**Product**
A low-cost robot vacuum cleaner for hard floors, which also wipes with a damp cloth as it goes.

**Who it is for**
Owners of small flats who want daily cleaning without an app, and who have low furniture. Rugs need only be crossed.

**Goals**
- Clear dust, crumbs and hair in straight lanes, right up to the skirting
- Hold at least 0.15 litre of dirt; the owner empties it without tools
- Suction of at least 1,000 Pa with the inlet closed
- Noise no more than 70 dB(A)

**Moving about**
- Pass under furniture 80 mm above the floor and between chair legs 340 mm apart
- Turn on the spot in a gap of 450 mm
- Travel at 0.18 m/s or more
- Climb a 5 mm sill
- Stop at stairs
- Notice furniture anywhere across its front half at a push of 5 N or less

**Power**
- Rated power 18 W; 1.3 hours of cleaning on a charge
- Recharge within 6 hours from our stock 19 V adapter, which has a 5.5 x 2.1 mm barrel plug

**Handling and controls**
- Mass no more than 2.5 kg
- Start and stop on the machine
- Works with our stock 38 kHz infrared remote control, from anywhere in the room

**Constraints**
- 100,000 a year
- Factory cost about 35 US dollars, with battery and without adapter
- Household safety to IEC 60335-2-2
- Indoor use, with dust, hair and damp floors

**Open**
Processes and suppliers are for the design team to propose.

# The design

**What the gaps and the sill ask for**

A round body can turn beside furniture without catching a corner. I take 290 mm across and 70 mm high. The bristles reach 151 mm from the centre line, so the machine is 302 mm wide in a 340 mm gap.

I plan for 2.2 kg, or 21.6 N. The worst wheel load is half of that, 10.8 N. A 27 mm wheel radius meets a 5 mm sill 15.7 mm ahead of its axle, so climbing takes 10.8 N x 15.7 mm = 0.17 N m at each wheel.

**Sweeping without a roller**

A driven roller about 40 mm in diameter would lift more from carpet. It would also take over half the 72 mm length of the bin above it, and add a motor and gearbox. Rugs need only be crossed, so the cost aim decides against it.

Two side brushes sweep dirt to a suction slot 80 mm wide. Each has a radius of 72 mm and stands 79 mm from the centre line. They leave a 14 mm strip between them, which the slot covers. One brush would leave the other side unswept.

**Bin in the middle, fan behind**

The bin drops into a well between the wheels, directly above the slot, so dirt climbs only a short riser. A drawer at the rear would need a longer dirty duct, and would take wall that the exhaust needs. Under the filter frame the tub holds 104.8 x 64.8 x 25.7 mm, less the riser and ribs: 0.16 litre.

The battery lies ahead of the bin with the main board over it. The fan lies behind. The axle is 20 mm behind the centre, and a caster carries the front.

**Moving air quietly**

A 56 mm impeller at 15,000 rpm has a tip speed of 44 m/s. Taking half of density x speed squared, 0.5 x 1.2 x 44², gives about 1,160 Pa with the inlet closed. A 40 mm impeller would need 21,000 rpm for the same tip speed, with a higher whine.

The motor is brushless, because brushes wear quickly at this speed. Air passes mesh and a pleated filter before the fan, then foam and 469 small holes in the rear wall. All the holes run fore and aft, so one mould slide forms them.

**Wheels that keep their grip**

A rigidly mounted wheel would hang in the air whenever a sill lifts the body. Each gearbox therefore swings about its motor's axis and lets the wheel drop 12 mm. A 7.8 N spring on a 25 mm horn presses the tyre, 48 mm from the pivot, with 7.8 x 25 / 48 = 4 N. That is less than the wheel's share of the weight, so the arm normally rests on its upper stop.

A brushed 370 motor is the cheap choice. Three stages of 12 to 52 teeth give 81 to 1: 74 rpm, or 0.21 m/s. At 70% efficiency the wheel gets 2 mN m x 81 x 0.7 = 0.11 N m rated and 0.28 peak. Rolling, cloth drag and the bumper need about 4 N together; the two wheels give 8 N at rated torque. The sill's 0.17 N m needs the peak range.

At peak, the last pinion's teeth carry 0.28 N m / 13 mm = 22 N over 3.9 mm. With a form factor of 0.3 that is about 37 MPa, high for nylon. The motor driver's current limit keeps it from rising further, but the teeth's fatigue life must still be worked out. The axle's bronze bush carries about 15 N on 5 x 8 mm, or 0.4 MPa.

**Brushes, caster and cloth at floor level**

The brush motors drive through two stages of 12 to 66 teeth, 30 to 1, at 165 rpm. The 0.03 N m rated torque gives 0.4 N at the bristle tips. A shunt shows a jam.

Brush hubs and suction mouth have 30 degree ramps. The caster fork's cheeks are skids that start 2.2 mm above the floor, so the roller has only the last 2.2 mm of the sill to climb. The wiping plate floats on two light springs, which with its weight press the cloth down with about 1.5 N.

**Feeling furniture and stairs**

The bumper covers the front half and moves 4 mm. Two sprung levers push it forward and interrupt light beams. Each spring gives 1.5 N at 10 mm from the pivot. The bumper's curved wall meets the lever at a slant, with an effective arm of 18 mm, so 2 x 1.5 x 10 / 18 = 1.7 N starts the movement. It stays under 2 N at the end, before friction.

Three reflective sensors watch for stairs. The front one is 29 mm ahead of the caster's roller, or 17 mm just after reversing, when the caster still points forward. That leaves 0.08 s at full speed. Microswitches report a dropped wheel.

**Materials and processes at 100,000 a year**

This volume pays for steel moulds, so nearly every shaped piece is injection moulded.
- Base, upper shell and bumper are PC-ABS, with 2.5 mm side walls. Base and bumper draw without slides.
- The bin is smoked PC, so dirt shows.
- The wheels' gear cases are PA6-GF30, to hold the gear centres. Nylon gears run against acetal ones, except in the wheels' middle stage, where two equal nylon gears mesh.
- Tyres are TPE moulded over the wheels.
- The axles and the caster stem are cold headed, the bushes sintered, the seals die cut.

Four identical pinions serve wheels and brushes, and one bump lever turned over serves both sides. Both save tools.

**Bought parts and leads**

Motors, battery, filter, switches and sensors are bought. The battery is four 18650 cells, 14.4 V and 1,800 mAh, with protection board and thermistor. A 0.36 A charger works without the controller. Hall encoders on the wheel motors help to keep the lanes straight.

Leads to the rear run beside the bin well, outside the air path. The wheels' leads have slack at the pivots. Battery, switch, jack and receivers each have their own plug series, since a battery lead in a sensor's socket could burn the board, and a jack lead in the switch's socket would put the adapter on the motor supply.

**Assembly and service**

Wheel units, brush units, fan and boards go into the base from above. The upper shell closes it with six screws from below, then bumper, battery, mouth, brushes and wiping plate follow.

The lid opens to 106 degrees and the bin lifts out by a handle with a 31 mm finger hole. The battery door has two screws, each brush one, and the wiping plate pulls off.

**Check against the brief**

- Under furniture: met, 70 mm.
- Chair legs: met, 302 mm over the bristles.
- Turning: met, 393 mm swept by the bristles and 330 mm by the body.
- Mass: not shown yet. 2.2 kg is the plan; the masses of all pieces must be added up.
- Speed: met, 0.21 m/s.
- Dirt: to be tested. The tub has 0.16 litre under the filter frame, but the inlet flap needs room to open. Emptying needs no tools.
- Skirting: to be tested. At the sides the bristles reach 6 mm past the body, but no sensor measures the distance to a wall; if the machine strays, one must be added. Corners, pickup and straight lanes are to be tested.
- Suction and noise: to be tested.
- Sill and rugs: to be tested. Torque suffices, but the tyre needs a friction coefficient of 0.7, and the wiping plate's front edge has no ramp and must get one.
- Stairs: to be tested. Nothing looks down at the rear, so reversing relies on the wheel switches. The controller therefore backs up only over floor that the machine has just crossed, with an allowance for slip to be found by test.
- Furniture: met straight ahead, under 2 N plus friction; to be tested at the far sides. At full speed 4 mm of travel doesn't absorb the whole blow.
- Rated power: to be tested. The estimated draw is 14.4 V x 1.15 A = 16.6 W.
- Running time: to be tested. 1.8 Ah / 1.15 A = 1.6 hours; at a full 18 W it is 1.8 Ah / 1.25 A = 1.4 hours. Cells of 1,500 mAh are slightly cheaper, but at 18 W they last only 1.2 hours, a miss.
- Charging: to be tested. 1.8 Ah / 0.36 A = 5.0 hours, plus the final taper.
- Start control: met, a 14 mm button in the front cap works a switch on the main board.
- Adapter: to be tested. Voltage and plug size suit, but the jack sits 2.3 mm behind the panel's face, so the plug enters it less deeply. If contact is poor, the panel's hole must be widened to admit the plug's grip.
- Remote control: to be tested. Both windows look sideways and slightly back, so signals from ahead rely on reflection. Should that fall short, a third receiver has to face forward.
- Safety standard: to be tested.
- Dust, hair and damp floors: to be tested. Felt washers guard the brush bearings, but the wheels' bushes have no seals and must get them, and the plain steel axles and caster stem need plating.
- Cost: not costed; the parts list is to be priced before release. The missing roller, brushed drive motors and shared parts serve it.

One assembly risk remains: cliff and bump leads share a plug type, and only lead length and position keep them apart. A swap could hide a stair, so the cliff leads must get a plug series of their own.

design.py (build123d, millimetres) builds the pieces and their assembly, and ends with product, the parts list, where each made piece names the folder of its shop programs. Its other words: bodies: what moves as one, the first standing still; joins: how the copies of a body hold; joints: a tree, each at 0 in the pose drawn; stops: copies that meet at the end of a range; couples: gears, screws, belts and cables; followers: pushed along until they touch; rolls: how it runs on the floor; springs: their two ends; cables: drawn only; order: each copy with the way it comes from, and how far; show: about six seconds of the product at work; along: threaded on before the wire is fixed; limbs: a latch, tab or flap that bends as part of its piece; yearly: how many are made in a year; spec: the ratings, loads, sizes and flows of such a product; drives: what moves each axis. Part 1 of 3:

FILE: design.py
"""Slim round robot vacuum cleaner. It drives toward +y; its right side is +x."""

import math

from build123d import *


# Body
RADIUS, TOP = 145, 70
FLOOR = 7.5  # underside of the base
SEAM, DECK, CREST = 26, 62, 67
WALL, PLATE = 2.5, 3  # side walls; floor and deck
DRAFT, RIB_DRAFT, LEAD_IN = 1, 0.6, 0.3
INSIDE, CEILING = FLOOR + PLATE, DECK - PLATE
ROOT = INSIDE - 0.5  # walls and bosses start inside the floor
FLAT_R, BILGE = 127, (142.8, 15.2)  # the base's sloping edge
FRONT_R = 134.5  # wall behind the bumper
SPLIT = -1  # the rear wall ends here
SHOULDER = ((143.3, 51.5), (141.4, 65.5))
CROWN = ((140.6, CREST - 0.25), (139.1, CREST - 0.15))
LIP_TOP, LIP_ARC = SEAM + 2, 114  # lap between base and shell
SHELL_SCREWS, SHELL_JOINT = ((60, -108), (100, -72), (64, 108)), 44

# Exhaust band
VENT_ROWS, VENT_TOP, VENT_STEP, VENT_PITCH = (66, 67, 68, 67, 68, 67, 66), 51.5, 3, 1.41
VENT_SIZES = ((22, 1.7), (36, 1.5), (44, 1.3), (90, 1.0))  # up to this angle from the rear, this diameter
BAFFLE_R, BAFFLE_T, BAFFLE_ARC, BAFFLE_TOP = 127.3, 2.6, (18.6, 52), 55
FOAM_W, FOAM_Y, FOAM_T, FOAM_Z = 80, -129, 5, (30, 52)

# Inserts in the wall; angles are measured from +x
WINDOW_ANGLE, WINDOW_W, PANEL_ANGLE, PANEL_W, INSERT_TOP = -17.5, 27.4, -27.1, 19, 38.5
JACK_Z, JACK_OFFSET, JACK_FACE = 33.3, -2, 142.4
SWITCH_AT, SWITCH_FACE, SWITCH_BODY = (143.2, -12, 44), (15, 10), (13.4, 8.6)  # KCD11 rocker
ROCKER_THROW = 20

# Lid and front cap
LID_R, LID_EDGE, LID_T, LID_RIM, LID_LIP = 128, 64.5, 3, 65.5, 3.5
LID_OPEN = 76
HINGE_Y, HINGE_Z = 72.5, 64
HOOK_X, HOOK_W, HOOK_R, HOOK_T, HOOK_END = 40.5, 7, 13.8, 4.2, 311
HUB_D, SPOKE_T, PIN_D, PIN_L, SADDLE_T = 5.2, 3.6, 3, 4.5, 2.4
SLOT_W, SLOT_Y = 9.2, (58.2, 85)
CAP_EDGE, CAP_T, CAP_RIM = 66, 2.2, 65.2
CAP_SCREWS = ((HOOK_X - 11.3, 70.4), (HOOK_X + 11.3, 70.4), (25, 111))
HINGE_PAD_T, HINGE_PAD_SEAT = 2, 0.3
BUTTON_AT, BUTTON_D, BUTTON_TRAVEL, BUTTON_FLANGE = (0, 94), 14, 0.25, (62.8, 67.3)
LID_MOST = 180 - math.degrees(2 * math.atan2(TOP - HINGE_Z, HINGE_Y - LID_EDGE))  # its edge meets the cap

# Bumper
BUMPER_END, FLANGE_R, TRAVEL = 3.5, 126, 4
BUMPER_LOW, STRIP_T, BUMPER_PLAY = 16, 2.5, 0.7  # it may lift by the play
STRIP_SCREWS, STRIP_SCREW_R = (12, 79, 101, 168), 141.6
TONGUE_X, TONGUE_W, PEG_Y, PEG_D, TAB_X, TAB_Y = 27, 11, 127.5, 4, 129.3, (12, 20)
SIDE_PUSH = 0.7  # a blow from the side pushes the bumper back this far and swings it about the far peg
LEVER_AT, LEVER_Z, LEVER_T, LEVER_NOSE, LEVER_PIN = (27, 110), 23, 4, (26, 19.6), 5.2
LEVER_SEAT, LEVER_FLAG, BUMP_SPRING_L, BUMP_SPRING_D = (10, 3.3), (22, 3.2), 13, 5
BUMP_SENSOR_AT, BUMP_BOARD_Z, BUMP_BOARD_W, BUMP_SCREW = (50, 111.5), 15, 15, (3.8, -9)

# Dust bin
BIN_Y, BIN_W, BIN_L, BIN_R, BIN_TOP, BIN_WALL = -8, 112, 72, 7, 65.5, 1.8
BIN_LOW, BIN_FLANGE, BIN_RIM, COVER_LOW = 12, 59.3, 60.8, 61.8
WELL_GAP, WELL_TOP = 1.2, 49
GUIDE_PLAY, GUIDE_TOP, GUIDE_X, BIN_LIFT = 0.15, 42, 45, 130
NOTCH_L, NOTCH_X, NOTCH_Z = 42, (-66.5, 61.5), (50.6, 57)
KNUCKLE_AT, KNUCKLE_D, KNUCKLE_Y = (58.8, 62.5), 4.4, (15, 18.6)
COVER_MOST = 272  # the cover swings right over and lies on the tub's wall
CATCH_W, CATCH_Z = 30, 54
HANDLE_W, HANDLE_Y, HANDLE_T, HANDLE_BAR, STUB_D = 67, (-26.5, 24), 2.2, 4.4, 2.6
HANDLE_MOST, KEEPER_Z = 99.5, (59.3, 60.8)
FINGER_AT, FINGER_D, DISH_Z = (0, -1), 31, 55
HANDLE_AXIS = (HANDLE_Y[0] + HANDLE_BAR / 2, BIN_TOP - HANDLE_BAR / 2)
INLET_W, INLET_Y, RISER_TOP, FLAP_PEGS = 46, (4, 13), 28, ((-14, 17.5), (14, 17.5))
FLAP_T, FLAP_PEG_D, FLAP_LIFT = 0.5, 3, 45  # it lifts by so many degrees in the air stream
OUTLET_W, OUTLET_Z, DUCT_Y, OUTLET_LEAN = 74, (51, 55.7), -45.5, 7
OUTLET_GASKET_T, OUTLET_SQUEEZE, OUTLET_PAD_Z = 2, 0.7, (43.5, 47.5)
FILTER_W, FILTER_L, FILTER_Z, FRAME_Z, MESH_Z, FILTER_GRID = 94, 50, (42.3, 52), (39.5, 48.2, 50), (41, 41.3), (5, 3)
PLEATS, GRIP_X, GRIP_W, GRIP_TOP = 30, (47.6, 49.4), 26, 62.5
MOUTH_Z, MOUTH_W, MOUTH_Y, MOUTH_SCREWS, SLOT_LONG = 4.5, 155, (-11, 30), ((67, 12),), 80
RAMP = 30  # slope of what hangs under the base, so that it rides up a sill
SCRAPER_LINE = ((-55, 5), (-42, -3), (42, -3), (55, 5))

# Gears: module 0.5, pinions shifted out and wheels in by the same amount
MODULE, PINION, WHEEL_TEETH, BRUSH_TEETH, SHIFT, BACKLASH = 0.5, 12, 52, 66, 0.3, 0.1
PINION_L, SHAFT_D, MOTOR_SCREWS, MOTOR_SEAT = 4, 2, ((0, -8.5), (0, 8.5)), 2.2
MOTOR_TAP, FAN_MOTOR_TAP = 2.6, 4  # a can motor takes less than 2 mm of screw

# Wheel arm, in its own frame: x from the motor to the axle, z outward from the motor's face
ARM_AT, ARM_DROP = (101, 28, 27), 15
WHEEL_STEP = MODULE * (PINION + WHEEL_TEETH) / 2
ARM_L = 3 * WHEEL_STEP
AXLE_Y = ARM_AT[1] - ARM_L
CASE_R, CASE_FLOOR, CASE_DEEP, CASE_WALL = 16.3, 2.4, 15.8, 2.2
CASE_SCREWS = ((-11.8, 0), (ARM_L + 15.6, -10.9), (ARM_L + 15.6, 10.9))
GEAR_Z, GEAR_FACE, CLUSTER_L = (3, 7.1, 11.2), 3.5, 8
SLEEVE_D, SLEEVE_L, TRUNNION_D, HORN_L, HORN_W = 28.6, 22, 8, 25, 8
MOTOR_D, MOTOR_L, TERMINALS = 24.4, 31.8, ((0, -9.2), (0, 9.2))  # 370 can motor
BUSH_D, BUSH_Z, BUSH_LIP, AXLE_D, AXLE_HEX, AXLE_Z = 8, (-5.6, 2.4), 1, 5, 4, (-12.8, 18.8)
TYRE_D, RIM_D, TYRE_Z, TREADS = 54, 47, (-17, -1), 24
WELL_X, WELL_Y, ARCH_X, ARCH_R, HOOD_TOP = (82, 122), (-42, 47), 101.5, 29, 46.4
HOOD_SCREWS, HOOD_PINS, HOOD_TAB = ((76.5, -22), (91, -56), (92, 54), (128, -18)), ((98, -55.5), (99, 53.5)), (8, 3)
SPRING_POST, HOOK_HOLE, WHEEL_SPRING_D = (-38, 3.6), 3, 6
HORN_X = ARM_AT[0] + CASE_DEEP + CASE_WALL / 2

# Wheel-drop switch: it lies on the wheel cover, and a pin on the arm's horn presses its lever
DROP_AT, DROP_BODY, DROP_HOLES = (107.8, 20), (12.8, 6.5, 5.8), ((-3.25, -5), (3.25, -5))
DROP_HINGE, DROP_LEVER_L, DROP_FREE = (-5.4, 0.3), 12, 20
DROP_PIN_R, DROP_PIN_D, DROP_PIN_L = 22, 2.6, 4.5

# Side brush, in its own frame: the idler lies toward -x
BRUSH_AT, BRUSH_R, HUB_R, HUB_SOLE = (79, 76), 72, 16, 9
TUFTS, TUFT_D, TUFT_R, TUFT_Z, TUFT_DROOP, TUFT_DEEP = 4, 2.4, 12.5, 4.5, 6, 6
BRUSH_STEP = MODULE * (PINION + BRUSH_TEETH) / 2
BRUSH_CASE_R, BRUSH_CASE_Z, BRUSH_LUG_Z = 19.5, (15.5, 26.5), 24
BRUSH_SCREWS = ((23.5, 0), (-BRUSH_STEP - 15, -18), (-BRUSH_STEP - 15, 18))
JOURNAL_D, JOURNAL_Z, BRUSH_SQUARE, BRUSH_HUB_Z = 7, (10.4, 18.1), 5, (2.5, 6, 9.5)
BRUSH_MOTOR_Z = BRUSH_CASE_Z[1] + CASE_WALL

# Fan, in its own frame round the shaft
FAN_AT, IMPELLER_D, EYE_D, BLADES, FAN_RPM = (0, -88), 56, 28, 11, 15000
SCROLL_Z, SCROLL_R, SCROLL_GROW, FAN_MOTOR_Z = (38, 49), 31.5, 2.4, 35
FAN_SCREWS, FAN_PEGS, FAN_LUG_Z, FAN_LUG_W, FAN_SPIGOT = ((-44, -4), (38, 14), (45, -22)), ((-44, 4), (41.5, -4)), 46.5, 9.2, 0.8
CHAMBER_W, CHAMBER_Y, CHAMBER_LOW = 75, (-33, -25), 32.5
BLADE_Z, PLENUM_Z, BLEED_R, BLEED_ANGLES = (40.2, 46.6), (51, 57), 31.5, (100, 140, 180)

# Caster, battery, sensors and boards
CASTER_AT, CASTER_CUP, CASTER_ROOF, CASTER_SOCKET, TRAIL, ROLLER_D, ROLLER_W, STEM_D = (0, 103), 31, 25.5, 43, 6, 17, 10, 4
BAY_W, BAY_Y, BAY_TOP, DOOR_T, DOOR_SCREWS, BATTERY_PLUG = 73, (35, 84), 45.4, 2, ((44, 47),), (-10, 39.5)
CELL_D, PACK_L = 18.6, 68
CLIFF_PLACES = (((0, 126), 0), ((111.5, 59), 119), ((-111.5, 59), 61))
CLIFF_Z, CLIFF_SCREW, CLIFF_SIZE = 19, 10, (13.4, 9)
BOARD_T, BOARD_Z, BOARD_W, BOARD_Y, BOARD_CORNER, BOARD_SCREWS = 1.6, 48, 124, (32, 108), 12, ((50, 35.5), (25, 93))
POWER_BOARD_X, POWER_BOARD_W, POWER_SCREW, POWER_BOARD_Z = (117, 139.4), 16, (121.5, -5.5), JACK_Z - 6.5 - BOARD_T
ENCODER_D, ENCODER_PLUG, CLIFF_PLUG, BUMP_PLUG, POWER_PLUG = 26, -14, (-7.1, 0), (-4.5, -8), (121.5, 2.4)
SIDE_PLUGS = {"switch": 37.5, "jack": 45.6, "fan": 43, "receiver": 53.5, "wheel": 68, "brush": 81, "cliff": 89}
FRONT_PLUGS = {"left bump": -42, "front cliff": 14, "right bump": 42}
PLUG_SERIES, PLUG_PITCH = {"battery": "XH", "switch": "EH", "jack": "ZH", "receiver": "GH"}, {"XH": 2.5, "EH": 2.5, "PH": 2, "ZH": 1.5, "GH": 1.25}  # JST; the other sockets of the main board are PH
WIRE_CLIPS = ((69, -58), (69, -36))

# Wiping plate
MOP_W, MOP_Y, MOP_Z, MOP_TOP = 152, (-111, -52), 2.5, 5
MOP_SINK, MOP_SPRING_AT, MOP_SPRING_D, MOP_SPRING_L = 1.5, (50, sum(MOP_Y) / 2), 5, 14  # it floats, and can sink into a hollow
CLIP_AT, CLIP_W, CLIP_T, CLIP_Z, BARB = (62, -76), 10, 1.1, 15, 0.8
TAPE_Y, TAPE_T, TAPE_BED = (-98, -64), 0.5, 0.3

RIDGE, RIDGE_BED = (0.6, 0.35), (0.75, 0.23)  # width and height of the ridge that melts in an ultrasonic weld, and of its bed
PIN_SEAT, PIN_GRIP = 2.05, 1.98  # holes for the plain and the knurled 2 mm pins

# Pilot and clearance holes of the tapping screws, 2.6 and 3 mm
PILOT, CLEAR, BOSS = 2.1, 2.9, 5.6
BIG_PILOT, BIG_CLEAR, BIG_BOSS = 2.4, 3.3, 6.2

ADD, CUT, KEEP = Mode.ADD, Mode.SUBTRACT, Mode.INTERSECT
SIDES = (1, -1)


# Sketches and features that many pieces share


def both(points):
    """The points and their mirror images across the centre line."""
    return [(side * x, y) for x, y in points for side in SIDES]


def polar(r, angle, about=(0, 0)):
    return (about[0] + r * math.cos(math.radians(angle)), about[1] + r * math.sin(math.radians(angle)))


def placed(place, points):
    return [tuple((place * Pos(*p)).position)[:2] for p in points]


def figure(*path):
    """A closed outline. A step is a corner, or a pair of points: the middle and the end of an arc."""
    with BuildSketch() as sketch:
        with BuildLine():
            at = path[0]
            for step in (*path[1:], path[0]):
                if isinstance(step[0], tuple):
                    ThreePointArc(at, *step)
                    at = step[1]
                elif math.dist(at, step) > 1e-6:
                    Line(at, step)
                    at = step
        make_face()
    return sketch.sketch


def rect(x0, x1, y0, y1, r=0):
    with BuildSketch() as sketch:
        with Locations(((x0 + x1) / 2, (y0 + y1) / 2)):
            if r:
                RectangleRounded(abs(x1 - x0), abs(y1 - y0), r)
            else:
                Rectangle(abs(x1 - x0), abs(y1 - y0))
    return sketch.sketch


def oblong(a, b, width, square=False):
    """A bar from a to b, with round or square ends."""
    with BuildSketch() as sketch:
        with Locations(Pos((a[0] + b[0]) / 2, (a[1] + b[1]) / 2) * Rot(0, 0, math.degrees(math.atan2(b[1] - a[1], b[0] - a[0])))):
            if square:
                Rectangle(math.dist(a, b), width)
            else:
                SlotCenterToCenter(math.dist(a, b), width)
    return sketch.sketch


def ring(outer, hole):
    with BuildSketch() as sketch:
        add(outer)
        add(hole, mode=CUT)
    return sketch.sketch


def slab(outlines, z0, z1, draft=0, mode=ADD, on=Plane.XY):
    """Extrudes outlines that lie at z0 to z1; they narrow by the draft on the way."""
    solids = []
    for outline in outlines if isinstance(outlines, list) else [outlines]:
        solid = extrude(outline, abs(z1 - z0), dir=(0, 0, 1), taper=draft, mode=Mode.PRIVATE)
        solids += (on.location * Pos(0, 0, z0) * (solid if (solid.center().Z > 0) == (z1 > z0) else solid.mirror(Plane.XY))).solids()
    add(solids, mode=mode)


def turned(*path, at=((0, 0),), mode=ADD, on=Plane.XY, arc=360, start=0):
    """Revolves a section (r, z) about z, at each of the points."""
    solid = revolve(Plane.XZ * figure(*path), Axis.Z, arc, mode=Mode.PRIVATE).solid()
    add([on.location * Pos(*p) * Rot(0, 0, start) * solid for p in at], mode=mode)


def posts(points, d, z0, z1, draft=0, mode=ADD, on=Plane.XY, tip=0):
    """Round posts or pockets of diameter d at z0, narrowing toward z1, where they may have a chamfer."""
    r, way = d / 2 - abs(z1 - z0) * math.tan(math.radians(draft)), math.copysign(1, z1 - z0)
    turned((0, z0), (d / 2, z0), (r, z1 - way * tip), (r - tip, z1), (0, z1), at=points, mode=mode, on=on)


def bores(points, d, z0, z1, on=Plane.XY, lead=LEAD_IN, draft=0):
    """Holes from z0 to z1, with a lead-in at z0; with draft, d holds half way."""
    way, taper = math.copysign(lead, z1 - z0), abs(z1 - z0) / 2 * math.tan(math.radians(draft))
    turned((0, z0), (d / 2 + taper + lead, z0), (d / 2 + taper, z0 + way), (d / 2 - taper, z1), (0, z1), at=points, mode=CUT, on=on)


def pilots(points, d, z0, deep):
    """Cored holes for tapping screws; they run down from z0 if deep is negative."""
    bores(points, d, z0, z0 + deep, draft=RIB_DRAFT)


def ribs(lines, thick, z0, z1):
    slab([oblong(a, b, thick, square=True) for a, b in lines], z0, z1, RIB_DRAFT)


def ridges(paths, z, way=1):
    """Energy directors along lines on the face at z, pointing up or down. Each stands in a shallow bed, which its melt fills."""
    (w, h), (bed_w, bed) = RIDGE, RIDGE_BED
    sections = ((rect(-bed_w / 2, bed_w / 2, -way * bed, 0), CUT), (figure((-w / 2, -way * bed), (w / 2, -way * bed), (0, way * h)), ADD))
    for section, mode in sections:
        across = [Plane(path @ 0, x_dir=(path % 0).cross(Vector(0, 0, 1)), z_dir=-(path % 0)) for path in paths]
        add([Pos(0, 0, z) * sweep(plane * section, path, transition=Transition.RIGHT, mode=Mode.PRIVATE) for plane, path in zip(across, paths)], mode=mode)


def mirrored(lines):
    return [[(side * x, y) for x, y in line] for line in lines for side in SIDES]


def gear(teeth):
    """Involute teeth, 20 degrees. A pinion has a tooth on the x axis, a wheel has a gap there."""
    shift, start = (SHIFT, 0) if teeth == PINION else (-SHIFT, 180 / teeth)
    pressure, pitch = math.radians(20), MODULE * teeth / 2
    base, tip, root = pitch * math.cos(pressure), pitch + MODULE * (1 + shift), pitch - MODULE * (1.25 - shift)
    involute = lambda angle: math.tan(angle) - angle
    thick = math.pi / 2 + 2 * shift * math.tan(pressure) - BACKLASH / MODULE / 2
    half = lambda r: math.degrees(thick / teeth + involute(pressure) - involute(math.acos(base / max(r, base))))
    low = max(root, base)
    middle, path = (low + tip) / 2, []
    for k in range(teeth):
        flank = lambda r, side: polar(r, start + 360 * k / teeth + side * half(r))
        path += [flank(root, -1), flank(low, -1), (flank(middle, -1), flank(tip, -1)), flank(tip, 1), (flank(middle, 1), flank(low, 1)), flank(root, 1)]
    return figure(*path)


CENTRE = [(0, 0)]
ALONG_X = Plane.YZ  # sketch (y, z), extruded along x
ALONG_Y = Plane.XZ  # sketch (x, z), extruded along -y


def arm_place(side):
    return Plane((side * ARM_AT[0], *ARM_AT[1:]), x_dir=(0, -1, 0), z_dir=(side, 0, 0)).location


def brush_place(side):
    return Pos(side * BRUSH_AT[0], BRUSH_AT[1]) * Rot(0, 0, 90 - 90 * side)


def lever_place(side):
    return Pos(side * LEVER_AT[0], LEVER_AT[1], LEVER_Z) * Rot(0, 90 - 90 * side, 0)


def bump_place(side):
    return Pos(side * BUMP_SENSOR_AT[0], BUMP_SENSOR_AT[1], BUMP_BOARD_Z)


def drop_place(side):
    """The middle of the switch's front face; on the left it lies on its other side."""
    return Pos(side * DROP_AT[0], DROP_AT[1], HOOD_TOP + DROP_BODY[2] / 2) * Rot(0, 90 - 90 * side, 0)


def outlet_face(ahead=0, origin=0):
    """The leaning face of the fan's duct, or one ahead of it: sketch (x, z) as on a wall, extruded rearward. origin: y of the piece's own frame."""
    middle = sum(OUTLET_Z) / 2
    return Plane(Pos(0, DUCT_Y - origin, middle) * Rot(90 + OUTLET_LEAN, 0, 0) * Pos(0, -middle, -ahead))


WINDOW_PLACES = [Rot(0, 0, WINDOW_ANGLE), Rot(0, 0, 180 - WINDOW_ANGLE)]
PANEL_PLACE, FAN_PLACE, CASTER_PLACE = Rot(0, 0, PANEL_ANGLE), Pos(*FAN_AT), Pos(*CASTER_AT)
CLIFFS = [Pos(*at) * Rot(0, 0, angle) for at, angle in CLIFF_PLACES]
BRUSH_BOSSES = [p for side in SIDES for p in placed(brush_place(side), BRUSH_SCREWS)]
CLIFF_BOSSES = [p for place in CLIFFS for p in placed(place, [(CLIFF_SCREW, 0)])]
BUMP_BOSSES = [p for side in SIDES for p in placed(bump_place(side), [BUMP_SCREW])]
FAN_BOSSES, POWER_BOSS = placed(FAN_PLACE, FAN_SCREWS), placed(PANEL_PLACE, [POWER_SCREW])
STRIP_BOSSES = [polar(STRIP_SCREW_R, angle) for angle in STRIP_SCREWS]
SPRING_SEAT = (LEVER_AT[0] + LEVER_SEAT[0], LEVER_AT[1] + LEVER_SEAT[1] - BUMP_SPRING_L)
TUB = -1.2  # the tub's wall lies this far inside the bin cover's outline
DOOR_EAR, MOUTH_EAR = FLOOR + 4.5, FLOOR + 2  # how high their screw cups reach into the base


def bin_outline(grow=0):
    return rect(-BIN_W / 2 - grow, BIN_W / 2 + grow, BIN_Y - BIN_L / 2 - grow, BIN_Y + BIN_L / 2 + grow, BIN_R + grow)


def duct_gap():
    return rect(-OUTLET_W / 2 - 5, OUTLET_W / 2 + 5, DUCT_Y - 4, DUCT_Y + 2)


def inlet_outline(grow=0):
    return rect(-INLET_W / 2 - grow, INLET_W / 2 + grow, INLET_Y[0] - grow, INLET_Y[1] + grow, 3 + grow)


def bay_outline(grow=0):
    return rect(-BAY_W / 2 - grow, BAY_W / 2 + grow, BAY_Y[0] - grow, BAY_Y[1] + grow, 2 + grow)


def door_outline(grow=0):
    (x, y), = DOOR_SCREWS
    with BuildSketch() as sketch:
        add(bay_outline(1.8 + grow))
        add(oblong((-x, y), (x, y), 10.6 + 2 * grow))
    return sketch.sketch


def arm_room(side, grow=0):
    """The plan of the room in which a gearbox swings."""
    with BuildSketch() as sketch:
        add(rect(side * (WELL_X[0] - grow), side * (WELL_X[1] + grow), WELL_Y[0] - grow, WELL_Y[1] + grow))
        fillet(sketch.vertices().group_by(Axis.Y)[-1].sort_by(Axis.X)[-(side > 0)], 8 + grow)
    return sketch.sketch


def wheel_room(side, grow=0, behind=0):
    return rect(side * (WELL_X[0] - grow), side * (ARCH_X + grow), AXLE_Y - ARCH_R - grow - behind, AXLE_Y + ARCH_R + grow + behind)


def saddles(side, mode=CUT):
    """The two bearings of a wheel arm, half in the base and half in the wheel cover."""
    posts([ARM_AT[1:]], SLEEVE_D + 0.4, side * (WELL_X[0] - 4), side * (WELL_X[0] + 2), mode=mode, on=ALONG_X)
    posts([ARM_AT[1:]], TRUNNION_D + 0.3, side * (WELL_X[1] - 2), side * (WELL_X[1] + 3), mode=mode, on=ALONG_X)


def hook_pockets(grow=0):
    """Where the bumper strip's tongues and tabs reach under the base."""
    half = TONGUE_W / 2 + 0.7 + grow
    return ([rect(side * TONGUE_X - half, side * TONGUE_X + half, PEG_Y - 5.6 - TRAVEL - grow, RADIUS) for side in SIDES]
            + [rect(side * (WELL_X[1] + 4 - grow * 1.2), side * RADIUS, TAB_Y[0] - TRAVEL - 1 - grow, TAB_Y[1] + 3 + grow) for side in SIDES])


def insert_gaps(grow=0):
    """Plans of the notches that take the two windows and the jack panel."""
    return ([place * rect(RADIUS - 9, RADIUS + 3, -WINDOW_W / 2 - grow, WINDOW_W / 2 + grow) for place in WINDOW_PLACES]
            + [PANEL_PLACE * rect(RADIUS - 9, RADIUS + 3, -PANEL_W / 2 - grow, PANEL_W / 2 + 2)])


# Base


def base_step(wall=0):
    """What is taken off the base's front half to make room for the bumper."""
    with BuildPart() as step:
        slab(rect(-2 * RADIUS, 2 * RADIUS, SPLIT - 0.4 - wall, 2 * RADIUS), 2, SEAM + 6, DRAFT)
        posts(CENTRE, 2 * (FRONT_R - wall + 0.12), SEAM + 7, 1, DRAFT, CUT)
    return step.part


def base_form(wall=0):
    """The outside of the base, or what lies this far inside it."""
    with BuildPart() as form:
        turned((0, FLOOR + wall * PLATE / WALL), (FLAT_R, FLOOR + wall * PLATE / WALL), (BILGE[0] - 0.9 * wall, BILGE[1] + 0.65 * wall), (RADIUS - wall, SEAM), (0, SEAM))
        fillet(form.edges().filter_by(GeomType.CIRCLE).sort_by(Axis.Z)[1], 4 - wall)
        add(base_step(wall), mode=CUT)
    return form.part


def clip_slots(grow=0):
    x, y = CLIP_AT
    return [rect(side * (x - 2.7 - grow), side * (x + 0.15 + grow), y - CLIP_W / 2 - 0.3 - grow, y + CLIP_W / 2 + 0.3 + grow) for side in SIDES]


def plug_window():
    """The battery's socket hangs from the main board through the roof of the bay."""
    x, y = BATTERY_PLUG
    slab(rect(x - 6, x + 6, y - 3.4, y + 3.4, 1), BAY_TOP + 2, BAY_TOP, DRAFT, CUT)


def lever_notches():
    x, y = LEVER_AT
    slab([rect(side * (x + 13), side * (x + 34), y + 8, RADIUS) for side in SIDES], SEAM, LEVER_Z - LEVER_T / 2 - 0.4, DRAFT, CUT)


def baffle_outline(side):
    """A wall that leads the exhaust from the foam along the band of holes."""
    (start, end), inner, outer = BAFFLE_ARC, BAFFLE_R, BAFFLE_R + BAFFLE_T
    at = lambda r, angle: polar(r, side * angle - 90)
    bends = (start, 29, 40)
    return figure(*[at(inner, angle) for angle in (*bends, end)], at(139.5, end), at(139.5, end - 1.1), at(outer, end - 1.2), *[at(outer, angle) for angle in reversed(bends)])


def bin_guides():
    """Ribs in the well that place the tub and hold it against the outlet gasket."""
    x, front, rear = BIN_W / 2, BIN_Y + BIN_L / 2, BIN_Y - BIN_L / 2
    with BuildPart() as guides:
        ribs(mirrored([[(30, front - 3), (30, front + 2.2)], [(GUIDE_X, rear + 3), (GUIDE_X, rear - 2.2)], [(x - 3, BIN_Y - 25), (x + 2.2, BIN_Y - 25)], [(x - 3, BIN_Y + 25), (x + 2.2, BIN_Y + 25)]]), 2, ROOT, WELL_TOP - 1)
        slab(bin_outline(WELL_GAP + 0.2), WELL_TOP, GUIDE_TOP - 1, 20, CUT)
        slab(bin_outline(TUB + GUIDE_PLAY), BIN_FLANGE, ROOT, DRAFT, CUT)
    return guides.part


def make_base():
    # Everything inside and under the base
    board_bosses, shell_towers = both(BOARD_SCREWS), both(SHELL_SCREWS)
    with BuildPart() as pockets:
        slab(hook_pockets(2), ROOT, BUMPER_LOW + BUMPER_PLAY + 2, DRAFT)
        slab([room for side in SIDES for room in (arm_room(side, 2.3), wheel_room(side, 2.3))], ROOT, ARM_AT[2], DRAFT)
        posts(shell_towers, 11.2, ROOT, SHELL_JOINT + 1.5, DRAFT)
        # Bosses of the wheel covers; those beside the upper stop are tied to the well
        posts(both(HOOD_SCREWS), BOSS + 0.2, ROOT, ARM_AT[2], RIB_DRAFT)
        ribs(mirrored([[(x, y), (wall, y)] for (x, y), wall in ((HOOD_SCREWS[0], WELL_X[0] - 1), (HOOD_SCREWS[3], WELL_X[1] + 1))]), 1.8, ROOT, ARM_AT[2] - 0.5)
        # Ribs that hold the feet of the inserts, the power board and the exhaust foam
        ribs([placed(place, [(133, y), (139.8, y)]) for place in WINDOW_PLACES for y in (-9, 9)], 1.6, ROOT, SEAM + 1)
        ribs([placed(PANEL_PLACE, [(133, y), (139.8, y)]) for y in (JACK_OFFSET - 6, JACK_OFFSET + 6.5)], 1.6, ROOT, POWER_BOARD_Z)
        ribs(mirrored([[(FOAM_W / 2 + 0.9, FOAM_Y + 8), (FOAM_W / 2 + 0.9, FOAM_Y - FOAM_T + 1)]]), 2, ROOT, FOAM_Z[0] + 7)
        ribs(mirrored([[(15, FOAM_Y + 2), (15, FOAM_Y - FOAM_T - 2)]]), 1.6, ROOT, FOAM_Z[0])
        slab([baffle_outline(side) for side in SIDES], ROOT, BAFFLE_TOP, RIB_DRAFT)
        # Floor ribs, which run out in the sloping edge
        ribs(mirrored([[(20, -47), (20, -124)], [(50, -46), (50, -126)], [(20, -60), (84, -96)], [(0, -60), (20, -60)], [(0, -118), (50, -118)],
                       [(84, -96), (84, -56)], [(84, -80), (116, -58)], [(37, 62), (52, 62)], [(16, 94), (56, 94)]]), 1.8, ROOT, INSIDE + 4)
        with BuildPart(mode=KEEP):
            add(base_form(1))
            posts(CENTRE, 2 * RADIUS, SEAM, TOP)
    with BuildPart() as base:
        add(base_form())
        add(base_form(WALL), mode=CUT)
        turned((RADIUS - WALL, SEAM), (RADIUS - 1.25, SEAM), (RADIUS - 1.35, LIP_TOP), (RADIUS - WALL + 0.1, LIP_TOP), arc=LIP_ARC, start=-90 - LIP_ARC / 2)
        add(pockets.part)
        # Bin well, battery bay and caster cup
        slab(bin_outline(WELL_GAP + 2.3), ROOT, WELL_TOP - 0.2, RIB_DRAFT)
        slab(door_outline(2.2), ROOT, FLOOR + DOOR_T + 2.2, DRAFT)
        slab(bay_outline(2.2), ROOT, BAY_TOP + 1.8, DRAFT)
        turned((0, ROOT), (CASTER_CUP / 2 + 2.2, ROOT), (CASTER_CUP / 2 + 1.9, CASTER_ROOF + 2), (4.3, CASTER_ROOF + 2), (4, CASTER_SOCKET), (0, CASTER_SOCKET), at=[CASTER_AT])
        ribs([[(0, BAY_Y[1] + 1), (0, CASTER_AT[1] - CASTER_CUP / 2 + 3)]], 15, ROOT, CASTER_ROOF + 2)
        # Hollow towers for the main board and the fan, cups for the door and the mouth
        for points, d, top in ((board_bosses, BOSS, BOARD_Z), (FAN_BOSSES, BIG_BOSS, FAN_LUG_Z + FAN_SPIGOT)):
            turned((0, ROOT), (4.9, ROOT), (4.5, top - 11), (d / 2 + 0.1, top - 11), (d / 2, top - LEAD_IN), (d / 2 - LEAD_IN, top), (0, top), at=points)
        for points, z in ((both(DOOR_SCREWS), DOOR_EAR), (both(MOUTH_SCREWS), MOUTH_EAR)):
            turned((0, ROOT), (6.4, ROOT), (6.3, z + 2), (BOSS / 2 + 0.1, z + 2), (BOSS / 2, z + 8.2), (0, z + 8.2), at=both(points[:1]))
        # Screw bosses: places, outside, pilot, top
        bosses = ((BRUSH_BOSSES, BIG_BOSS, BIG_PILOT, BRUSH_LUG_Z), (CLIFF_BOSSES, BOSS, PILOT, CLIFF_Z - 1.5),
                  (BUMP_BOSSES, BOSS, PILOT, BUMP_BOARD_Z), (POWER_BOSS, BOSS, PILOT, POWER_BOARD_Z))
        for points, d, pilot, top in bosses:
            posts(points, d + 0.2, ROOT, top, RIB_DRAFT)
        ribs([placed(PANEL_PLACE, [POWER_SCREW, (POWER_SCREW[0] - 8, POWER_SCREW[1])])], 1.8, ROOT, POWER_BOARD_Z - 1.5)  # takes the push of the charging plug
        posts(both(HOOD_PINS), 3.2, ROOT, ARM_AT[2] + 2.5, RIB_DRAFT, tip=0.5)  # they place the wheel covers
        # Lever posts with their shoulders, spring cradles, and the ledges and cheeks that place the bump boards
        (x, y), (sx, sy), lever_low = LEVER_AT, SPRING_SEAT, LEVER_Z - LEVER_T / 2
        posts(both([LEVER_AT]), LEVER_PIN + 0.2, ROOT, LEVER_Z + LEVER_T / 2 + 0.3, RIB_DRAFT, tip=LEAD_IN)
        ribs(mirrored([[(x - 4.5, y), (x + 4.5, y)], [(x, y - 4.5), (x, y + 4.5)]]), 1.5, ROOT, lever_low)
        ribs(mirrored([[(sx - 4.4, sy - 0.9), (sx + 4.4, sy - 0.9)]]), 2, ROOT, SEAM)
        ribs(mirrored([[(sx + dx, sy - 1), (sx + dx, sy + 4)] for dx in (-3.5, 3.5)]), 1.6, ROOT, SEAM - 0.5)
        ribs(mirrored([[(sx, sy - 1), (sx, sy + 4)]]), 1.5, ROOT, LEVER_Z - BUMP_SPRING_D / 2 - 0.1)
        (bx, by), cheek = BUMP_SENSOR_AT, BUMP_BOARD_W / 2 + 0.85
        ribs(mirrored([[(bx, by - 3), (bx, by + 4)]]), 1.5, ROOT, BUMP_BOARD_Z)
        ribs(mirrored([[(bx + dx, by - 4), (bx + dx, by + 4)] for dx in (-cheek, cheek)]), 1.6, ROOT, BUMP_BOARD_Z + 3)
        # Wire clips, and collars and cups for the wiping plate's clips and springs
        posts(both([(x + dx, y) for x, y in WIRE_CLIPS for dx in (-3.4, 3.4)]), 2.6, ROOT, INSIDE + 9, DRAFT, tip=0.5)
        (cx, cy) = CLIP_AT
        slab([rect(side * (cx - 4.6), side * (cx + 2), cy - CLIP_W / 2 - 2.2, cy + CLIP_W / 2 + 2.2) for side in SIDES], ROOT, CLIP_Z, DRAFT)
        posts(both([MOP_SPRING_AT]), MOP_SPRING_D + 5.2, ROOT, MOP_TOP + MOP_SPRING_L + 2, DRAFT)
        # Rooms and openings from above
        slab(bin_outline(WELL_GAP), WELL_TOP, INSIDE, DRAFT, CUT)
        add(bin_guides())
        posts(both([(BIN_W / 2 - 10, BIN_Y + dy) for dy in (-27, 27)]), 4, ROOT, BIN_LOW, DRAFT)
        slab(duct_gap(), WELL_TOP, FAN_LUG_Z, mode=CUT)
        slab([room for side in SIDES for room in (arm_room(side), wheel_room(side))], ARM_AT[2], FLOOR - 1, DRAFT, CUT)
        for side in SIDES:
            saddles(side)
        lever_notches()
        slab([inlet_outline(2.2)] + [place * rect(*(s * (size / 2 + 0.2) for size in CLIFF_SIZE for s in (-1, 1))) for place in CLIFFS], INSIDE + 2, FLOOR - 1, mode=CUT)
        slab(clip_slots(), FLOOR, CLIP_Z, RIB_DRAFT, CUT)
        posts(both([BRUSH_AT]), 14.5, FLOOR, INSIDE, mode=CUT)
        for points, d, pilot, top in bosses:
            pilots(points, pilot, top, -min(top - FLOOR - 1.5, 9))
        pilots(both([LEVER_AT]), PILOT, LEVER_Z + LEVER_T / 2 + 0.3, -9)
        pilots(both(HOOD_SCREWS), PILOT, ARM_AT[2], -9)
        pilots(board_bosses, PILOT, BOARD_Z, -9.5)
        pilots(FAN_BOSSES, BIG_PILOT, FAN_LUG_Z + FAN_SPIGOT, -10)
        bores(shell_towers, BIG_BOSS + 0.4, SHELL_JOINT + 1.5, SHELL_JOINT)
        # Rooms and openings from below
        slab(door_outline(0.2), FLOOR, FLOOR + DOOR_T, mode=CUT)
        slab(bay_outline(), FLOOR, BAY_TOP, DRAFT, CUT)
        ribs(mirrored([[(PACK_L / 2, y), (BAY_W / 2 + 1, y)] for y in (BAY_Y[0] + 19, BAY_Y[1] - 11)]), 1.8, BAY_TOP + 0.5, BAY_TOP - 15)
        ribs(mirrored([[(25, BAY_Y[0] + 1 + 2.5 * CELL_D), (25, BAY_Y[1] + 1)], [(25, BAY_Y[0] + 1), (25, BAY_Y[0] - 1)]]), 1.8, BAY_TOP + 0.5, FLOOR + 8)
        plug_window()
        posts([CASTER_AT], CASTER_CUP, FLOOR, CASTER_ROOF, DRAFT, CUT)
        bores([CASTER_AT], STEM_D + 0.4, CASTER_ROOF, CASTER_SOCKET, lead=0.2, draft=RIB_DRAFT)
        slab(hook_pockets(), FLOOR - 1, BUMPER_LOW + BUMPER_PLAY, DRAFT, CUT)
        posts(both([(TONGUE_X, PEG_Y)]), PEG_D, BUMPER_LOW + BUMPER_PLAY + 0.3, BUMPER_LOW - STRIP_T - 1, tip=0.5)
        posts(shell_towers, 7.6, FLOOR - 1, SHELL_JOINT - WALL, DRAFT, CUT)
        posts(shell_towers, BIG_CLEAR, SHELL_JOINT - WALL, SHELL_JOINT, mode=CUT)
        posts(board_bosses, 6, FLOOR, BOARD_Z - 13, DRAFT, CUT)
        posts(FAN_BOSSES, 6, FLOOR, FAN_LUG_Z + FAN_SPIGOT - 13, DRAFT, CUT)
        bores(both([MOP_SPRING_AT]), MOP_SPRING_D + 1, FLOOR, MOP_TOP + MOP_SPRING_L, lead=0.6, draft=DRAFT)
        for points, z in ((both(DOOR_SCREWS), DOOR_EAR), (both(MOUTH_SCREWS), MOUTH_EAR)):
            posts(points, 9.2, FLOOR, z, DRAFT, CUT)
            pilots(points, PILOT, z, 6.8)
    return base.part


def make_battery_door():
    with BuildPart() as door:
        slab(door_outline(), FLOOR, FLOOR + DOOR_T)
        posts(both(DOOR_SCREWS), 8.8, FLOOR + DOOR_T, DOOR_EAR, DRAFT, tip=LEAD_IN)
        slab(ring(bay_outline(-0.4), bay_outline(-1.6)), FLOOR + DOOR_T, FLOOR + DOOR_T + 0.6)
        posts(both(DOOR_SCREWS), 5.5, FLOOR, DOOR_EAR - 2.1, DRAFT, CUT)
        posts(both(DOOR_SCREWS), CLEAR, FLOOR, DOOR_EAR, mode=CUT)
        slab(oblong((-8, BAY_Y[1] - 5), (8, BAY_Y[1] - 5), 3), FLOOR, FLOOR + 0.7, 20, CUT)  # nail grip
    return door.part


def make_battery():
    # Four 18650 cells in shrink sleeve, with the protection board in the lower corner
    cell = CELL_D
    rise = cell * math.sin(math.radians(60))
    y, z = BAY_Y[0] + 1 + cell / 2, BAY_TOP - cell / 2 - rise
    centres = [(y, z), (y + cell, z), (y + 1.5 * cell, z + rise), (y + cell / 2, z + rise)]
    with BuildPart() as pack:
        with BuildSketch(ALONG_X):
            with Locations(*centres):
                Circle(cell / 2)
            add(figure(*centres))
            offset(amount=1.5)
            offset(amount=-1.5)
            add(rect(y + cell + 4, y + 2 * cell - 1, z - 7, z + 10, 1))
        extrude(amount=PACK_L / 2, both=True)
    return pack.part


def make_battery_pad():
    with BuildPart() as pad:
        slab(rect(-30, 30, BAY_Y[0] + 4, BAY_Y[0] + 36, 2), 0, 1.5)
    return pad.part


# Upper shell


def shell_step(wall, top):
    """What is taken off the shell's front half to make room for the bumper."""
    with BuildPart() as step:
        slab(rect(-2 * RADIUS, 2 * RADIUS, SPLIT - 0.4 - wall, 2 * RADIUS), TOP, SEAM - 4, RIB_DRAFT)
        posts(CENTRE, 2 * (FRONT_R - wall + 0.1), SEAM - 5, top, DRAFT, CUT)
    return step.part


def shell_form(inside=False):
    """The outside of the shell, or the room in it."""
    with BuildPart() as form:
        if inside:
            turned((0, SEAM), (RADIUS - 1.05, SEAM), (RADIUS - 1.15, LIP_TOP + 0.3), (RADIUS - WALL - 0.05, LIP_TOP + 0.3), ((SHOULDER[0][0] - WALL, SHOULDER[0][1]), (139.4, DECK)),
                   (137.2, DECK), (131, CEILING), (0, CEILING))
        else:
            turned((0, SEAM), (RADIUS, SEAM), SHOULDER, CROWN, ((135.6, 63.7), (131, DECK)), (0, DECK))
        add(shell_step(WALL - 0.2, CEILING) if inside else shell_step(0, DECK), mode=CUT)
    return form.part


def vent_pins():
    """The exhaust holes. They all run fore and aft, so that one slide forms them."""
    pins = []
    for row, count in enumerate(VENT_ROWS):
        z = VENT_TOP - row * VENT_STEP
        r = SHOULDER[0][0] + 0.25 * row
        for k in range(count):
            angle = (k - (count - 1) / 2) * VENT_PITCH
            d = next(size for limit, size in VENT_SIZES if abs(angle) < limit)
            x, y = polar(r, angle - 90)
            pins.append(Solid.make_cylinder(d / 2, 8, Plane((x, y - 2.5, z), z_dir=(0, 1, 0))))
    return pins


def switch_opening(size, grow=0):
    x, y, z = SWITCH_AT
    return rect(y - size[0] / 2 - grow, y + size[0] / 2 + grow, z - size[1] / 2 - grow, z + size[1] / 2 + grow, 0.5 + grow)


def bin_notch(k, grow=0):
    side = math.copysign(1, NOTCH_X[k])
    return rect(side * (BIN_W / 2 - 2), NOTCH_X[k] + side * grow, BIN_Y - NOTCH_L / 2 - grow, BIN_Y + NOTCH_L / 2 + grow, 0.8 + grow)


def guide_section():
    wall = BIN_Y - BIN_L / 2 - WELL_GAP
    return figure((wall - 0.5, WELL_TOP), (wall + 2.1, WELL_TOP), (wall + 2, BIN_FLANGE - 4), (wall - 0.5, BIN_FLANGE + 0.5))


SADDLE_X = [side * HOOK_X + way * (SLOT_W + SADDLE_T + 0.6) / 2 for side in SIDES for way in SIDES]


def hook_saddles(z):
    """Blocks on both sides of each hook, from z to the hinge line, with half a bearing in each."""
    slab([rect(x - SADDLE_T / 2, x + SADDLE_T / 2, HINGE_Y - 3.2, HINGE_Y + 3.6) for x in SADDLE_X], z, HINGE_Z, DRAFT)
    for x in SADDLE_X:
        posts([(HINGE_Y, HINGE_Z)], PIN_D + 0.2, x - SADDLE_T, x + SADDLE_T, mode=CUT, on=ALONG_X)


def make_upper_shell(vents=True):
    x, y, z = SWITCH_AT
    with BuildPart() as pad:  # a flat that leaves a 2 mm panel for the switch to snap into
        slab(rect(x - 3.7, x + 3, y - 10, SPLIT - 1.5), DECK + 1, z - 7.5, DRAFT)
        posts(CENTRE, 2 * (RADIUS - 1.6), SEAM, DECK + 1, 4, KEEP)
    with BuildPart() as shell:
        add(shell_form())
        add(shell_form(inside=True), mode=CUT)
        add(pad.part)
        # Collar round the bin, with the recesses for its catch and hinge
        slab(bin_outline(WELL_GAP + 2.1), CEILING + 0.5, WELL_TOP, DRAFT)
        for k, low in enumerate(NOTCH_Z):
            slab(bin_notch(k, 1.9), CEILING + 0.5, low - 1.6, DRAFT)
        # Bosses and ribs under the deck
        posts(both(SHELL_SCREWS), BIG_BOSS + 0.3, CEILING + 0.5, SHELL_JOINT, RIB_DRAFT, tip=LEAD_IN)
        rear, flank, front = SHELL_SCREWS
        ribs(mirrored([[(48, -46), rear], [(57.5, -42), flank], [rear, flank], [(57.5, 26), (110, 66)], [front, (110, 66)], [(110, 66), (110, -56)], [(110, -56), flank], [(71, 36), (71, -51)], [rear, (0, -128)]]), 1.4, CEILING + 0.5, CEILING - 3.5)
        pilots(both(SHELL_SCREWS), BIG_PILOT, SHELL_JOINT, 12)
        slab(bin_outline(WELL_GAP), DECK, WELL_TOP - 1, DRAFT, CUT)
        fillet([e for e in shell.edges().filter_by_position(Axis.Z, DECK - 0.01, DECK + 0.01) if e.bounding_box().diagonal < BIN_W and e.center().length < 100], 0.8)
        for k, low in enumerate(NOTCH_Z):
            slab(bin_notch(k), DECK, low, DRAFT, CUT)
        slab(duct_gap(), WELL_TOP - 1, CEILING, DRAFT, CUT)
        for side in SIDES:  # ribs that lead the tub past the outlet gasket
            slab(guide_section(), side * (GUIDE_X - 0.8), side * (GUIDE_X + 0.8), on=ALONG_X)
        # Hinge, cap and button
        slab([rect(side * HOOK_X - SLOT_W / 2, side * HOOK_X + SLOT_W / 2, *SLOT_Y) for side in SIDES], DECK, CEILING, mode=CUT)
        hook_saddles(DECK - 0.5)
        posts(both(CAP_SCREWS), CLEAR, CEILING, DECK, mode=CUT)
        bores(both(CAP_SCREWS), BOSS + 0.3, DECK, DECK - 0.6, lead=0.2)
        bores([BUTTON_AT], 4.2, DECK, CEILING)
        # Openings in the wall
        slab(insert_gaps(0.15), SEAM, INSERT_TOP + 0.1, mode=CUT)
        slab(switch_opening(SWITCH_FACE, 0.15), x - 1.4, RADIUS + 2, mode=CUT, on=ALONG_X)
        slab(switch_opening(SWITCH_BODY, 0.05), x - 7, x, mode=CUT, on=ALONG_X)
        if vents:
            add(vent_pins(), mode=CUT, clean=False)
    return shell.part


def insert_blank(width):
    """A pane flush with the wall; its head lies behind the shell and its foot behind the base."""
    with BuildPart() as pane:
        turned((RADIUS, SEAM), (144.45, INSERT_TOP), (141.6, INSERT_TOP), (141.45, INSERT_TOP + 3), (140, INSERT_TOP + 3), (140, INSERT_TOP - 1.6), (142.6, INSERT_TOP - 1.7),
               (143.1, SEAM + 1.7), (140.3, SEAM + 1.6), (140.3, SEAM - 3.5), (141.7, SEAM - 3.5), (142.1, SEAM), arc=20, start=-10)
        slab(rect(SEAM - 6, INSERT_TOP + 6, -width / 2, width / 2), RADIUS - 8, RADIUS + 1, mode=KEEP, on=Plane(origin=(0, 0, 0), x_dir=(0, 0, 1), z_dir=(1, 0, 0)))
    return pane.part


def make_window():
    with BuildPart() as window:
        add(insert_blank(WINDOW_W))
        # Cheeks that hold the receiver
        slab([rect(side * 2.55, side * 3.9, SEAM + 1, INSERT_TOP - 1) for side in SIDES], JACK_FACE + 1, JACK_FACE - 2.2, mode=ADD, on=ALONG_X)
    return window.part

def make_receiver():
    # TSOP38238
    with BuildPart() as receiver:
        slab(rect(-2.5, 2.5, JACK_Z - 4.5, JACK_Z + 2.5, 0.4), JACK_FACE - 4.8, JACK_FACE - 1.8, on=ALONG_X)
        posts([(0, JACK_Z)], 4, JACK_FACE - 1.8, JACK_FACE, on=ALONG_X, tip=1)
        posts([(y, JACK_Z - 3.5) for y in (-1.8, 0, 1.8)], 0.6, JACK_FACE - 4.8, JACK_FACE - 7, on=ALONG_X)
    return receiver.part


def jack_recess():
    return rect(JACK_OFFSET - 4.8, JACK_OFFSET + 4.8, POWER_BOARD_Z + BOARD_T - 0.2, INSERT_TOP + 4)


def make_jack_panel():
    with BuildPart() as panel:
        add(insert_blank(PANEL_W))
        posts([(JACK_OFFSET, JACK_Z)], 6.6, RADIUS - 3, RADIUS + 1, mode=CUT, on=ALONG_X)
        slab(jack_recess(), RADIUS - 8, JACK_FACE + 0.05, mode=CUT, on=ALONG_X)
    return panel.part


def make_jack():
    # DC-005 socket for a 5.5 x 2.1 mm plug
    low = POWER_BOARD_Z + BOARD_T
    with BuildPart() as jack:
        slab(rect(JACK_OFFSET - 4.5, JACK_OFFSET + 4.5, low, low + 11), JACK_FACE - 3.5, JACK_FACE, on=ALONG_X)
        slab(figure((JACK_OFFSET - 4.5, low), (JACK_OFFSET + 4.5, low), (JACK_OFFSET + 4.5, JACK_Z), ((JACK_OFFSET, JACK_Z + 4.2), (JACK_OFFSET - 4.5, JACK_Z))), JACK_FACE - 14.2, JACK_FACE - 3.5, on=ALONG_X)
        posts([(JACK_OFFSET, JACK_Z)], 6.3, JACK_FACE, JACK_FACE - 10, mode=CUT, on=ALONG_X)
        posts([(JACK_OFFSET, JACK_Z)], 2, JACK_FACE - 10, JACK_FACE - 1.5, on=ALONG_X, tip=0.5)
    return jack.part


def make_power_switch():
    # KCD11 rocker switch; its bezel lies flush with the wall
    x, y, z = SWITCH_AT
    with BuildPart() as switch:
        slab(switch_opening(SWITCH_FACE), x - 1.4, x, on=ALONG_X)
        slab(switch_opening(SWITCH_BODY), x - 11, x - 1.4, on=ALONG_X)
        slab([figure((x - 7.5, y + side * 6), (x - 7.5, y + side * SWITCH_BODY[0] / 2), (x - 3.5, y + side * (SWITCH_BODY[0] / 2 + 0.5)), (x - 3.5, y + side * 6)) for side in SIDES], z - 2, z + 2)
        slab([rect(y + dy - 0.25, y + dy + 0.25, z - 1.8, z + 1.8) for dy in (-4, 0)], x - 15, x - 11, on=ALONG_X)
        slab(rect(y - 6, y + 6, z - 3.3, z + 3.3), x - 6, x, mode=CUT, on=ALONG_X)
        posts([(x - 1.5, y)], 1.7, z - 4, z + 4, mode=CUT)
    return switch.part


def make_rocker():
    x, y, z = SWITCH_AT
    with BuildPart() as rocker:
        slab(figure((x - 3, y - 3), (x - 0.5, y - 5.5), ((x + 1.3, y - 5), (x + 3, y - 3.4)), ((x + 1.4, y + 0.6), (x + 0.6, y + 5.2)), (x - 3, y + 5.3)), z - 3.1, z + 3.1)
        posts([(x - 1.5, y)], 1.6, z - 3.9, z + 3.9)
    return rocker.part


def make_exhaust_foam():
    # Open-cell foam of 30 pores an inch; the seals are of closed-cell foam
    with BuildPart() as foam:
        slab(rect(-FOAM_W / 2, FOAM_W / 2, *FOAM_Z, 1), 0, FOAM_T)
    return foam.part


# Lid, front cap and button


def lid_outline(inset=0, lip=True):
    r, edge = LID_R - inset, LID_EDGE - inset
    corner = (math.sqrt(r * r - edge * edge), edge)
    if not lip:
        return figure(corner, ((0, -r), (-corner[0], edge)))
    # The finger lip: a nose of radius 40, blended in with radius 60
    nose, blend = 40, 60
    centre, reach = (0, nose - r - LID_LIP), r + blend
    root = math.degrees(math.acos((reach**2 + centre[1] ** 2 - (nose + blend) ** 2) / (-2 * reach * centre[1]))) - 90
    hollow = polar(reach, root)
    turn = math.degrees(math.atan2(hollow[1] - centre[1], hollow[0]))
    side = [corner, (r, 0), polar(r, root), polar(blend, 180 + (root + turn) / 2, hollow), polar(nose, turn, centre)]
    points = side + [(0, -r - LID_LIP)] + [(-x, y) for x, y in reversed(side)]
    return figure(corner, *zip(points[1::2], points[2::2]))


def finger_gap():
    """The rim fades out under the lip."""
    return figure((-22, LID_RIM - 0.1), ((0, TOP - LID_T - 0.2), (22, LID_RIM - 0.1)))


def hook_section():
    hinge, inner = (HINGE_Y, HINGE_Z), HOOK_R - HOOK_T
    with BuildSketch() as sketch:
        add(figure(polar(HOOK_R, 162, hinge), (polar(HOOK_R, 250, hinge), polar(HOOK_R, HOOK_END, hinge)), polar(inner, HOOK_END, hinge),
                   (polar(inner, 250, hinge), polar(inner - 0.3, 192, hinge)), polar(inner + 1.3, 170, hinge)))  # deepest where it leaves the heel
        add(oblong(hinge, polar(HOOK_R - SPOKE_T / 2 - 0.05, HOOK_END, hinge), SPOKE_T))
        with Locations(hinge):
            Circle(HUB_D / 2)
        add(rect(SLOT_Y[0] - 2, HINGE_Y - HOOK_R + 2.2, DECK, TOP - 1))  # heel, which lands on the deck
        add(rect(SLOT_Y[0], LID_EDGE - 1, LID_RIM, TOP - 1))
    return sketch.sketch


def make_lid():
    with BuildPart() as lid:
        slab(lid_outline(), LID_RIM, TOP, DRAFT)
        fillet([e for e in lid.edges().group_by(Axis.Z)[-1] if e.geom_type != GeomType.LINE], 2)
        slab(lid_outline(2, lip=False), LID_RIM, TOP - LID_T, 10, CUT)
        fillet(lid.faces().filter_by(Plane.XY).sort_by(Axis.Z)[1].edges(), 1.2)
        slab(finger_gap(), LID_R - 8, LID_R + 8, mode=CUT, on=ALONG_Y)
        for x in (-HOOK_X, HOOK_X):
            slab(hook_section(), x - HOOK_W / 2, x + HOOK_W / 2, on=ALONG_X)
            for side in SIDES:
                posts([(HINGE_Y, HINGE_Z)], PIN_D, x, x + side * (HOOK_W / 2 + PIN_L), on=ALONG_X, tip=LEAD_IN)
    return lid.part


def cap_outline(r, edge, corner=2.5):
    with BuildSketch() as sketch:
        Circle(r)
        add(rect(-RADIUS, RADIUS, -RADIUS, edge), mode=CUT)
        fillet(sketch.vertices(), corner)
    return sketch.sketch


CAP_SEAT = FLANGE_R - TRAVEL - 0.6  # inside this the cap stands on the deck; outside, the bumper slides under it


def hinge_pad_outline(grow=0):
    return rect(-HOOK_W / 2 - grow, HOOK_W / 2 + grow, -3 - grow, 3 + grow, 0.5)


def make_front_cap():
    under = TOP - CAP_T
    with BuildPart() as cap:
        slab(cap_outline(LID_R + 0.06, CAP_EDGE), DECK, TOP, DRAFT)
        fillet(cap.edges().group_by(Axis.Z)[-1], 2)
        turned((CAP_SEAT - 0.1, DECK), (RADIUS, DECK), (RADIUS, CAP_RIM), (CAP_SEAT, CAP_RIM), mode=CUT)
        # Everything under the cap
        slab(cap_outline(CAP_SEAT - 1.6, CAP_EDGE + 2, 0.5), DECK, under, DRAFT, CUT)
        slab(ring(cap_outline(LID_R - 2, CAP_EDGE + 2, 0.5), cap_outline(CAP_SEAT, CAP_EDGE, 0.5)), CAP_RIM, under, mode=CUT)
        # At full opening the spokes of the hooks land in the rear wall, as the lid's edge meets the top
        hinge, way = (HINGE_Y, HINGE_Z), HOOK_END - LID_MOST
        ribs([both([(CAP_SCREWS[1][0], CAP_EDGE + 2)])], 2, under + 0.5, DECK)
        ribs([[(x, CAP_EDGE + 2), (x, HINGE_Y - 2.5)] for x in SADDLE_X], 2, under + 0.5, HINGE_Z + 0.2)
        for x in (-HOOK_X, HOOK_X):
            slab(figure(*[polar(SPOKE_T / 2, way - 90, polar(reach, way, hinge)) for reach in (2, 8)], (CAP_EDGE - 1, DECK - 1), (HINGE_Y - 2, DECK - 1)), x - SLOT_W / 2, x + SLOT_W / 2, mode=CUT, on=ALONG_X)
        hook_saddles(under + 0.5)
        slab([Pos(x, HINGE_Y) * hinge_pad_outline(0.2) for x in (-HOOK_X, HOOK_X)], under, under + HINGE_PAD_SEAT, mode=CUT)
        inner, outer, front = CAP_SCREWS
        ribs(mirrored([[(x, y + 2), (x, y + 26)] for x, y in (inner, outer)]) + [both([(inner[0], inner[1] + 10)])], 1.5, under + 0.5, DECK)
        posts(both(CAP_SCREWS), BOSS + 0.1, under + 0.5, DECK - 0.6, RIB_DRAFT, tip=0.2)
        pilots(both(CAP_SCREWS), PILOT, DECK - 0.6, 6.9)
        bores([BUTTON_AT], BUTTON_D + 0.5, TOP, under)
    return cap.part


def make_hinge_pad():
    # Rubber that brakes the hook's hub, so that the lid stays where it is left
    with BuildPart() as pad:
        slab(hinge_pad_outline(), 0, HINGE_PAD_T)
    return pad.part


BUTTON_LOW = BOARD_Z + BOARD_T + 5


def make_button():
    # It floats on the switch; its flange keeps it in the cap, and meets the deck if the board gives
    r, (low, high) = BUTTON_D / 2, BUTTON_FLANGE
    with BuildPart() as button:
        turned((0, BUTTON_LOW), (1.5, BUTTON_LOW), (1.8, BUTTON_LOW + 0.4), (1.95, TOP - 1.6), (r - 1.6, TOP - 1.6), (r - 1.5, high - 1.4), (r + 0.2, high - 1.4), (r + 0.3, low),
               (r + 1.6, low), (r + 1.5, high), (r, high), (r - 0.05, TOP - 0.4), (r - 0.5, TOP), (0, TOP), at=[BUTTON_AT])
    return button.part


def make_start_switch():
    # 6 x 6 x 5 tact switch
    with BuildPart() as switch:
        slab(rect(-3, 3, -3, 3, 0.3), 0, 3.5)
        posts(CENTRE, 3.6, 3.5, 2 - BUTTON_TRAVEL, mode=CUT)
    return switch.part


def make_start_plunger():
    with BuildPart() as plunger:
        posts(CENTRE, 3.5, 2, 5, tip=0.2)
    return plunger.part


# Bumper


def bumper_plan():
    """The front half, with the slanted and rounded ends of the flange."""
    end = [(RADIUS + 5, BUMPER_END), (FLANGE_R + 9, BUMPER_END), (FLANGE_R - 0.3, BUMPER_END + 3.9), (FLANGE_R - 1.5, BUMPER_END + 14)]
    with BuildSketch() as sketch:
        add(figure(*end, *[(-x, y) for x, y in reversed(end)], (-RADIUS - 5, RADIUS + 5), (RADIUS + 5, RADIUS + 5)))
        fillet([v for v in sketch.vertices() if abs(v.X) < RADIUS and v.Y < end[3][1] - 1], 3)
    return sketch.sketch


def make_bumper():
    with BuildPart() as bumper:
        turned((RADIUS + 0.2, BUMPER_LOW), (RADIUS, SEAM), SHOULDER, CROWN, ((133, 64.5), (FLANGE_R + 0.4, DECK + 1.7)), (FLANGE_R, DECK + 1.3), (FLANGE_R, DECK), (133, DECK), (136.5, DECK + 1),
               (139.2, DECK + 1), ((SHOULDER[0][0] - WALL, SHOULDER[0][1]), (RADIUS - WALL, SEAM)), (RADIUS - WALL + 0.2, BUMPER_LOW), arc=180)
        slab(bumper_plan(), BUMPER_LOW, TOP, RIB_DRAFT, KEEP)
        # Screw columns for the strip
        with BuildPart():
            posts(STRIP_BOSSES, 6.2, DECK + 1.5, BUMPER_LOW, RIB_DRAFT)
            turned((0, BUMPER_LOW), (RADIUS - 0.6, BUMPER_LOW), (SHOULDER[0][0] - 1, SHOULDER[0][1]), (140.5, DECK + 1.5), (0, DECK + 1.5), mode=KEEP)
        pilots(STRIP_BOSSES, PILOT, BUMPER_LOW, 12)
    return bumper.part


def make_bumper_strip():
    low = BUMPER_LOW - STRIP_T
    with BuildPart() as strip:
        turned((RADIUS + 0.2, BUMPER_LOW), (RADIUS + 0.2, low + 0.8), (RADIUS - 0.7, low), (FRONT_R + TRAVEL + 0.5, low), (FRONT_R + TRAVEL + 0.5, BUMPER_LOW), arc=180)
        slab(bumper_plan(), low, BUMPER_LOW, mode=KEEP)
        slab([rect(side * TONGUE_X - TONGUE_W / 2, side * TONGUE_X + TONGUE_W / 2, PEG_Y - 5, RADIUS - 6, 2) for side in SIDES]
             + [rect(side * TAB_X, side * (RADIUS - 4), *TAB_Y, 2) for side in SIDES], low, BUMPER_LOW)
        slab([oblong((side * TONGUE_X, PEG_Y + 0.15), (side * TONGUE_X, PEG_Y + TRAVEL - 0.15), PEG_D + 0.3) for side in SIDES], low, BUMPER_LOW, mode=CUT)
        posts(STRIP_BOSSES, CLEAR, low, BUMPER_LOW, mode=CUT)
    return strip.part
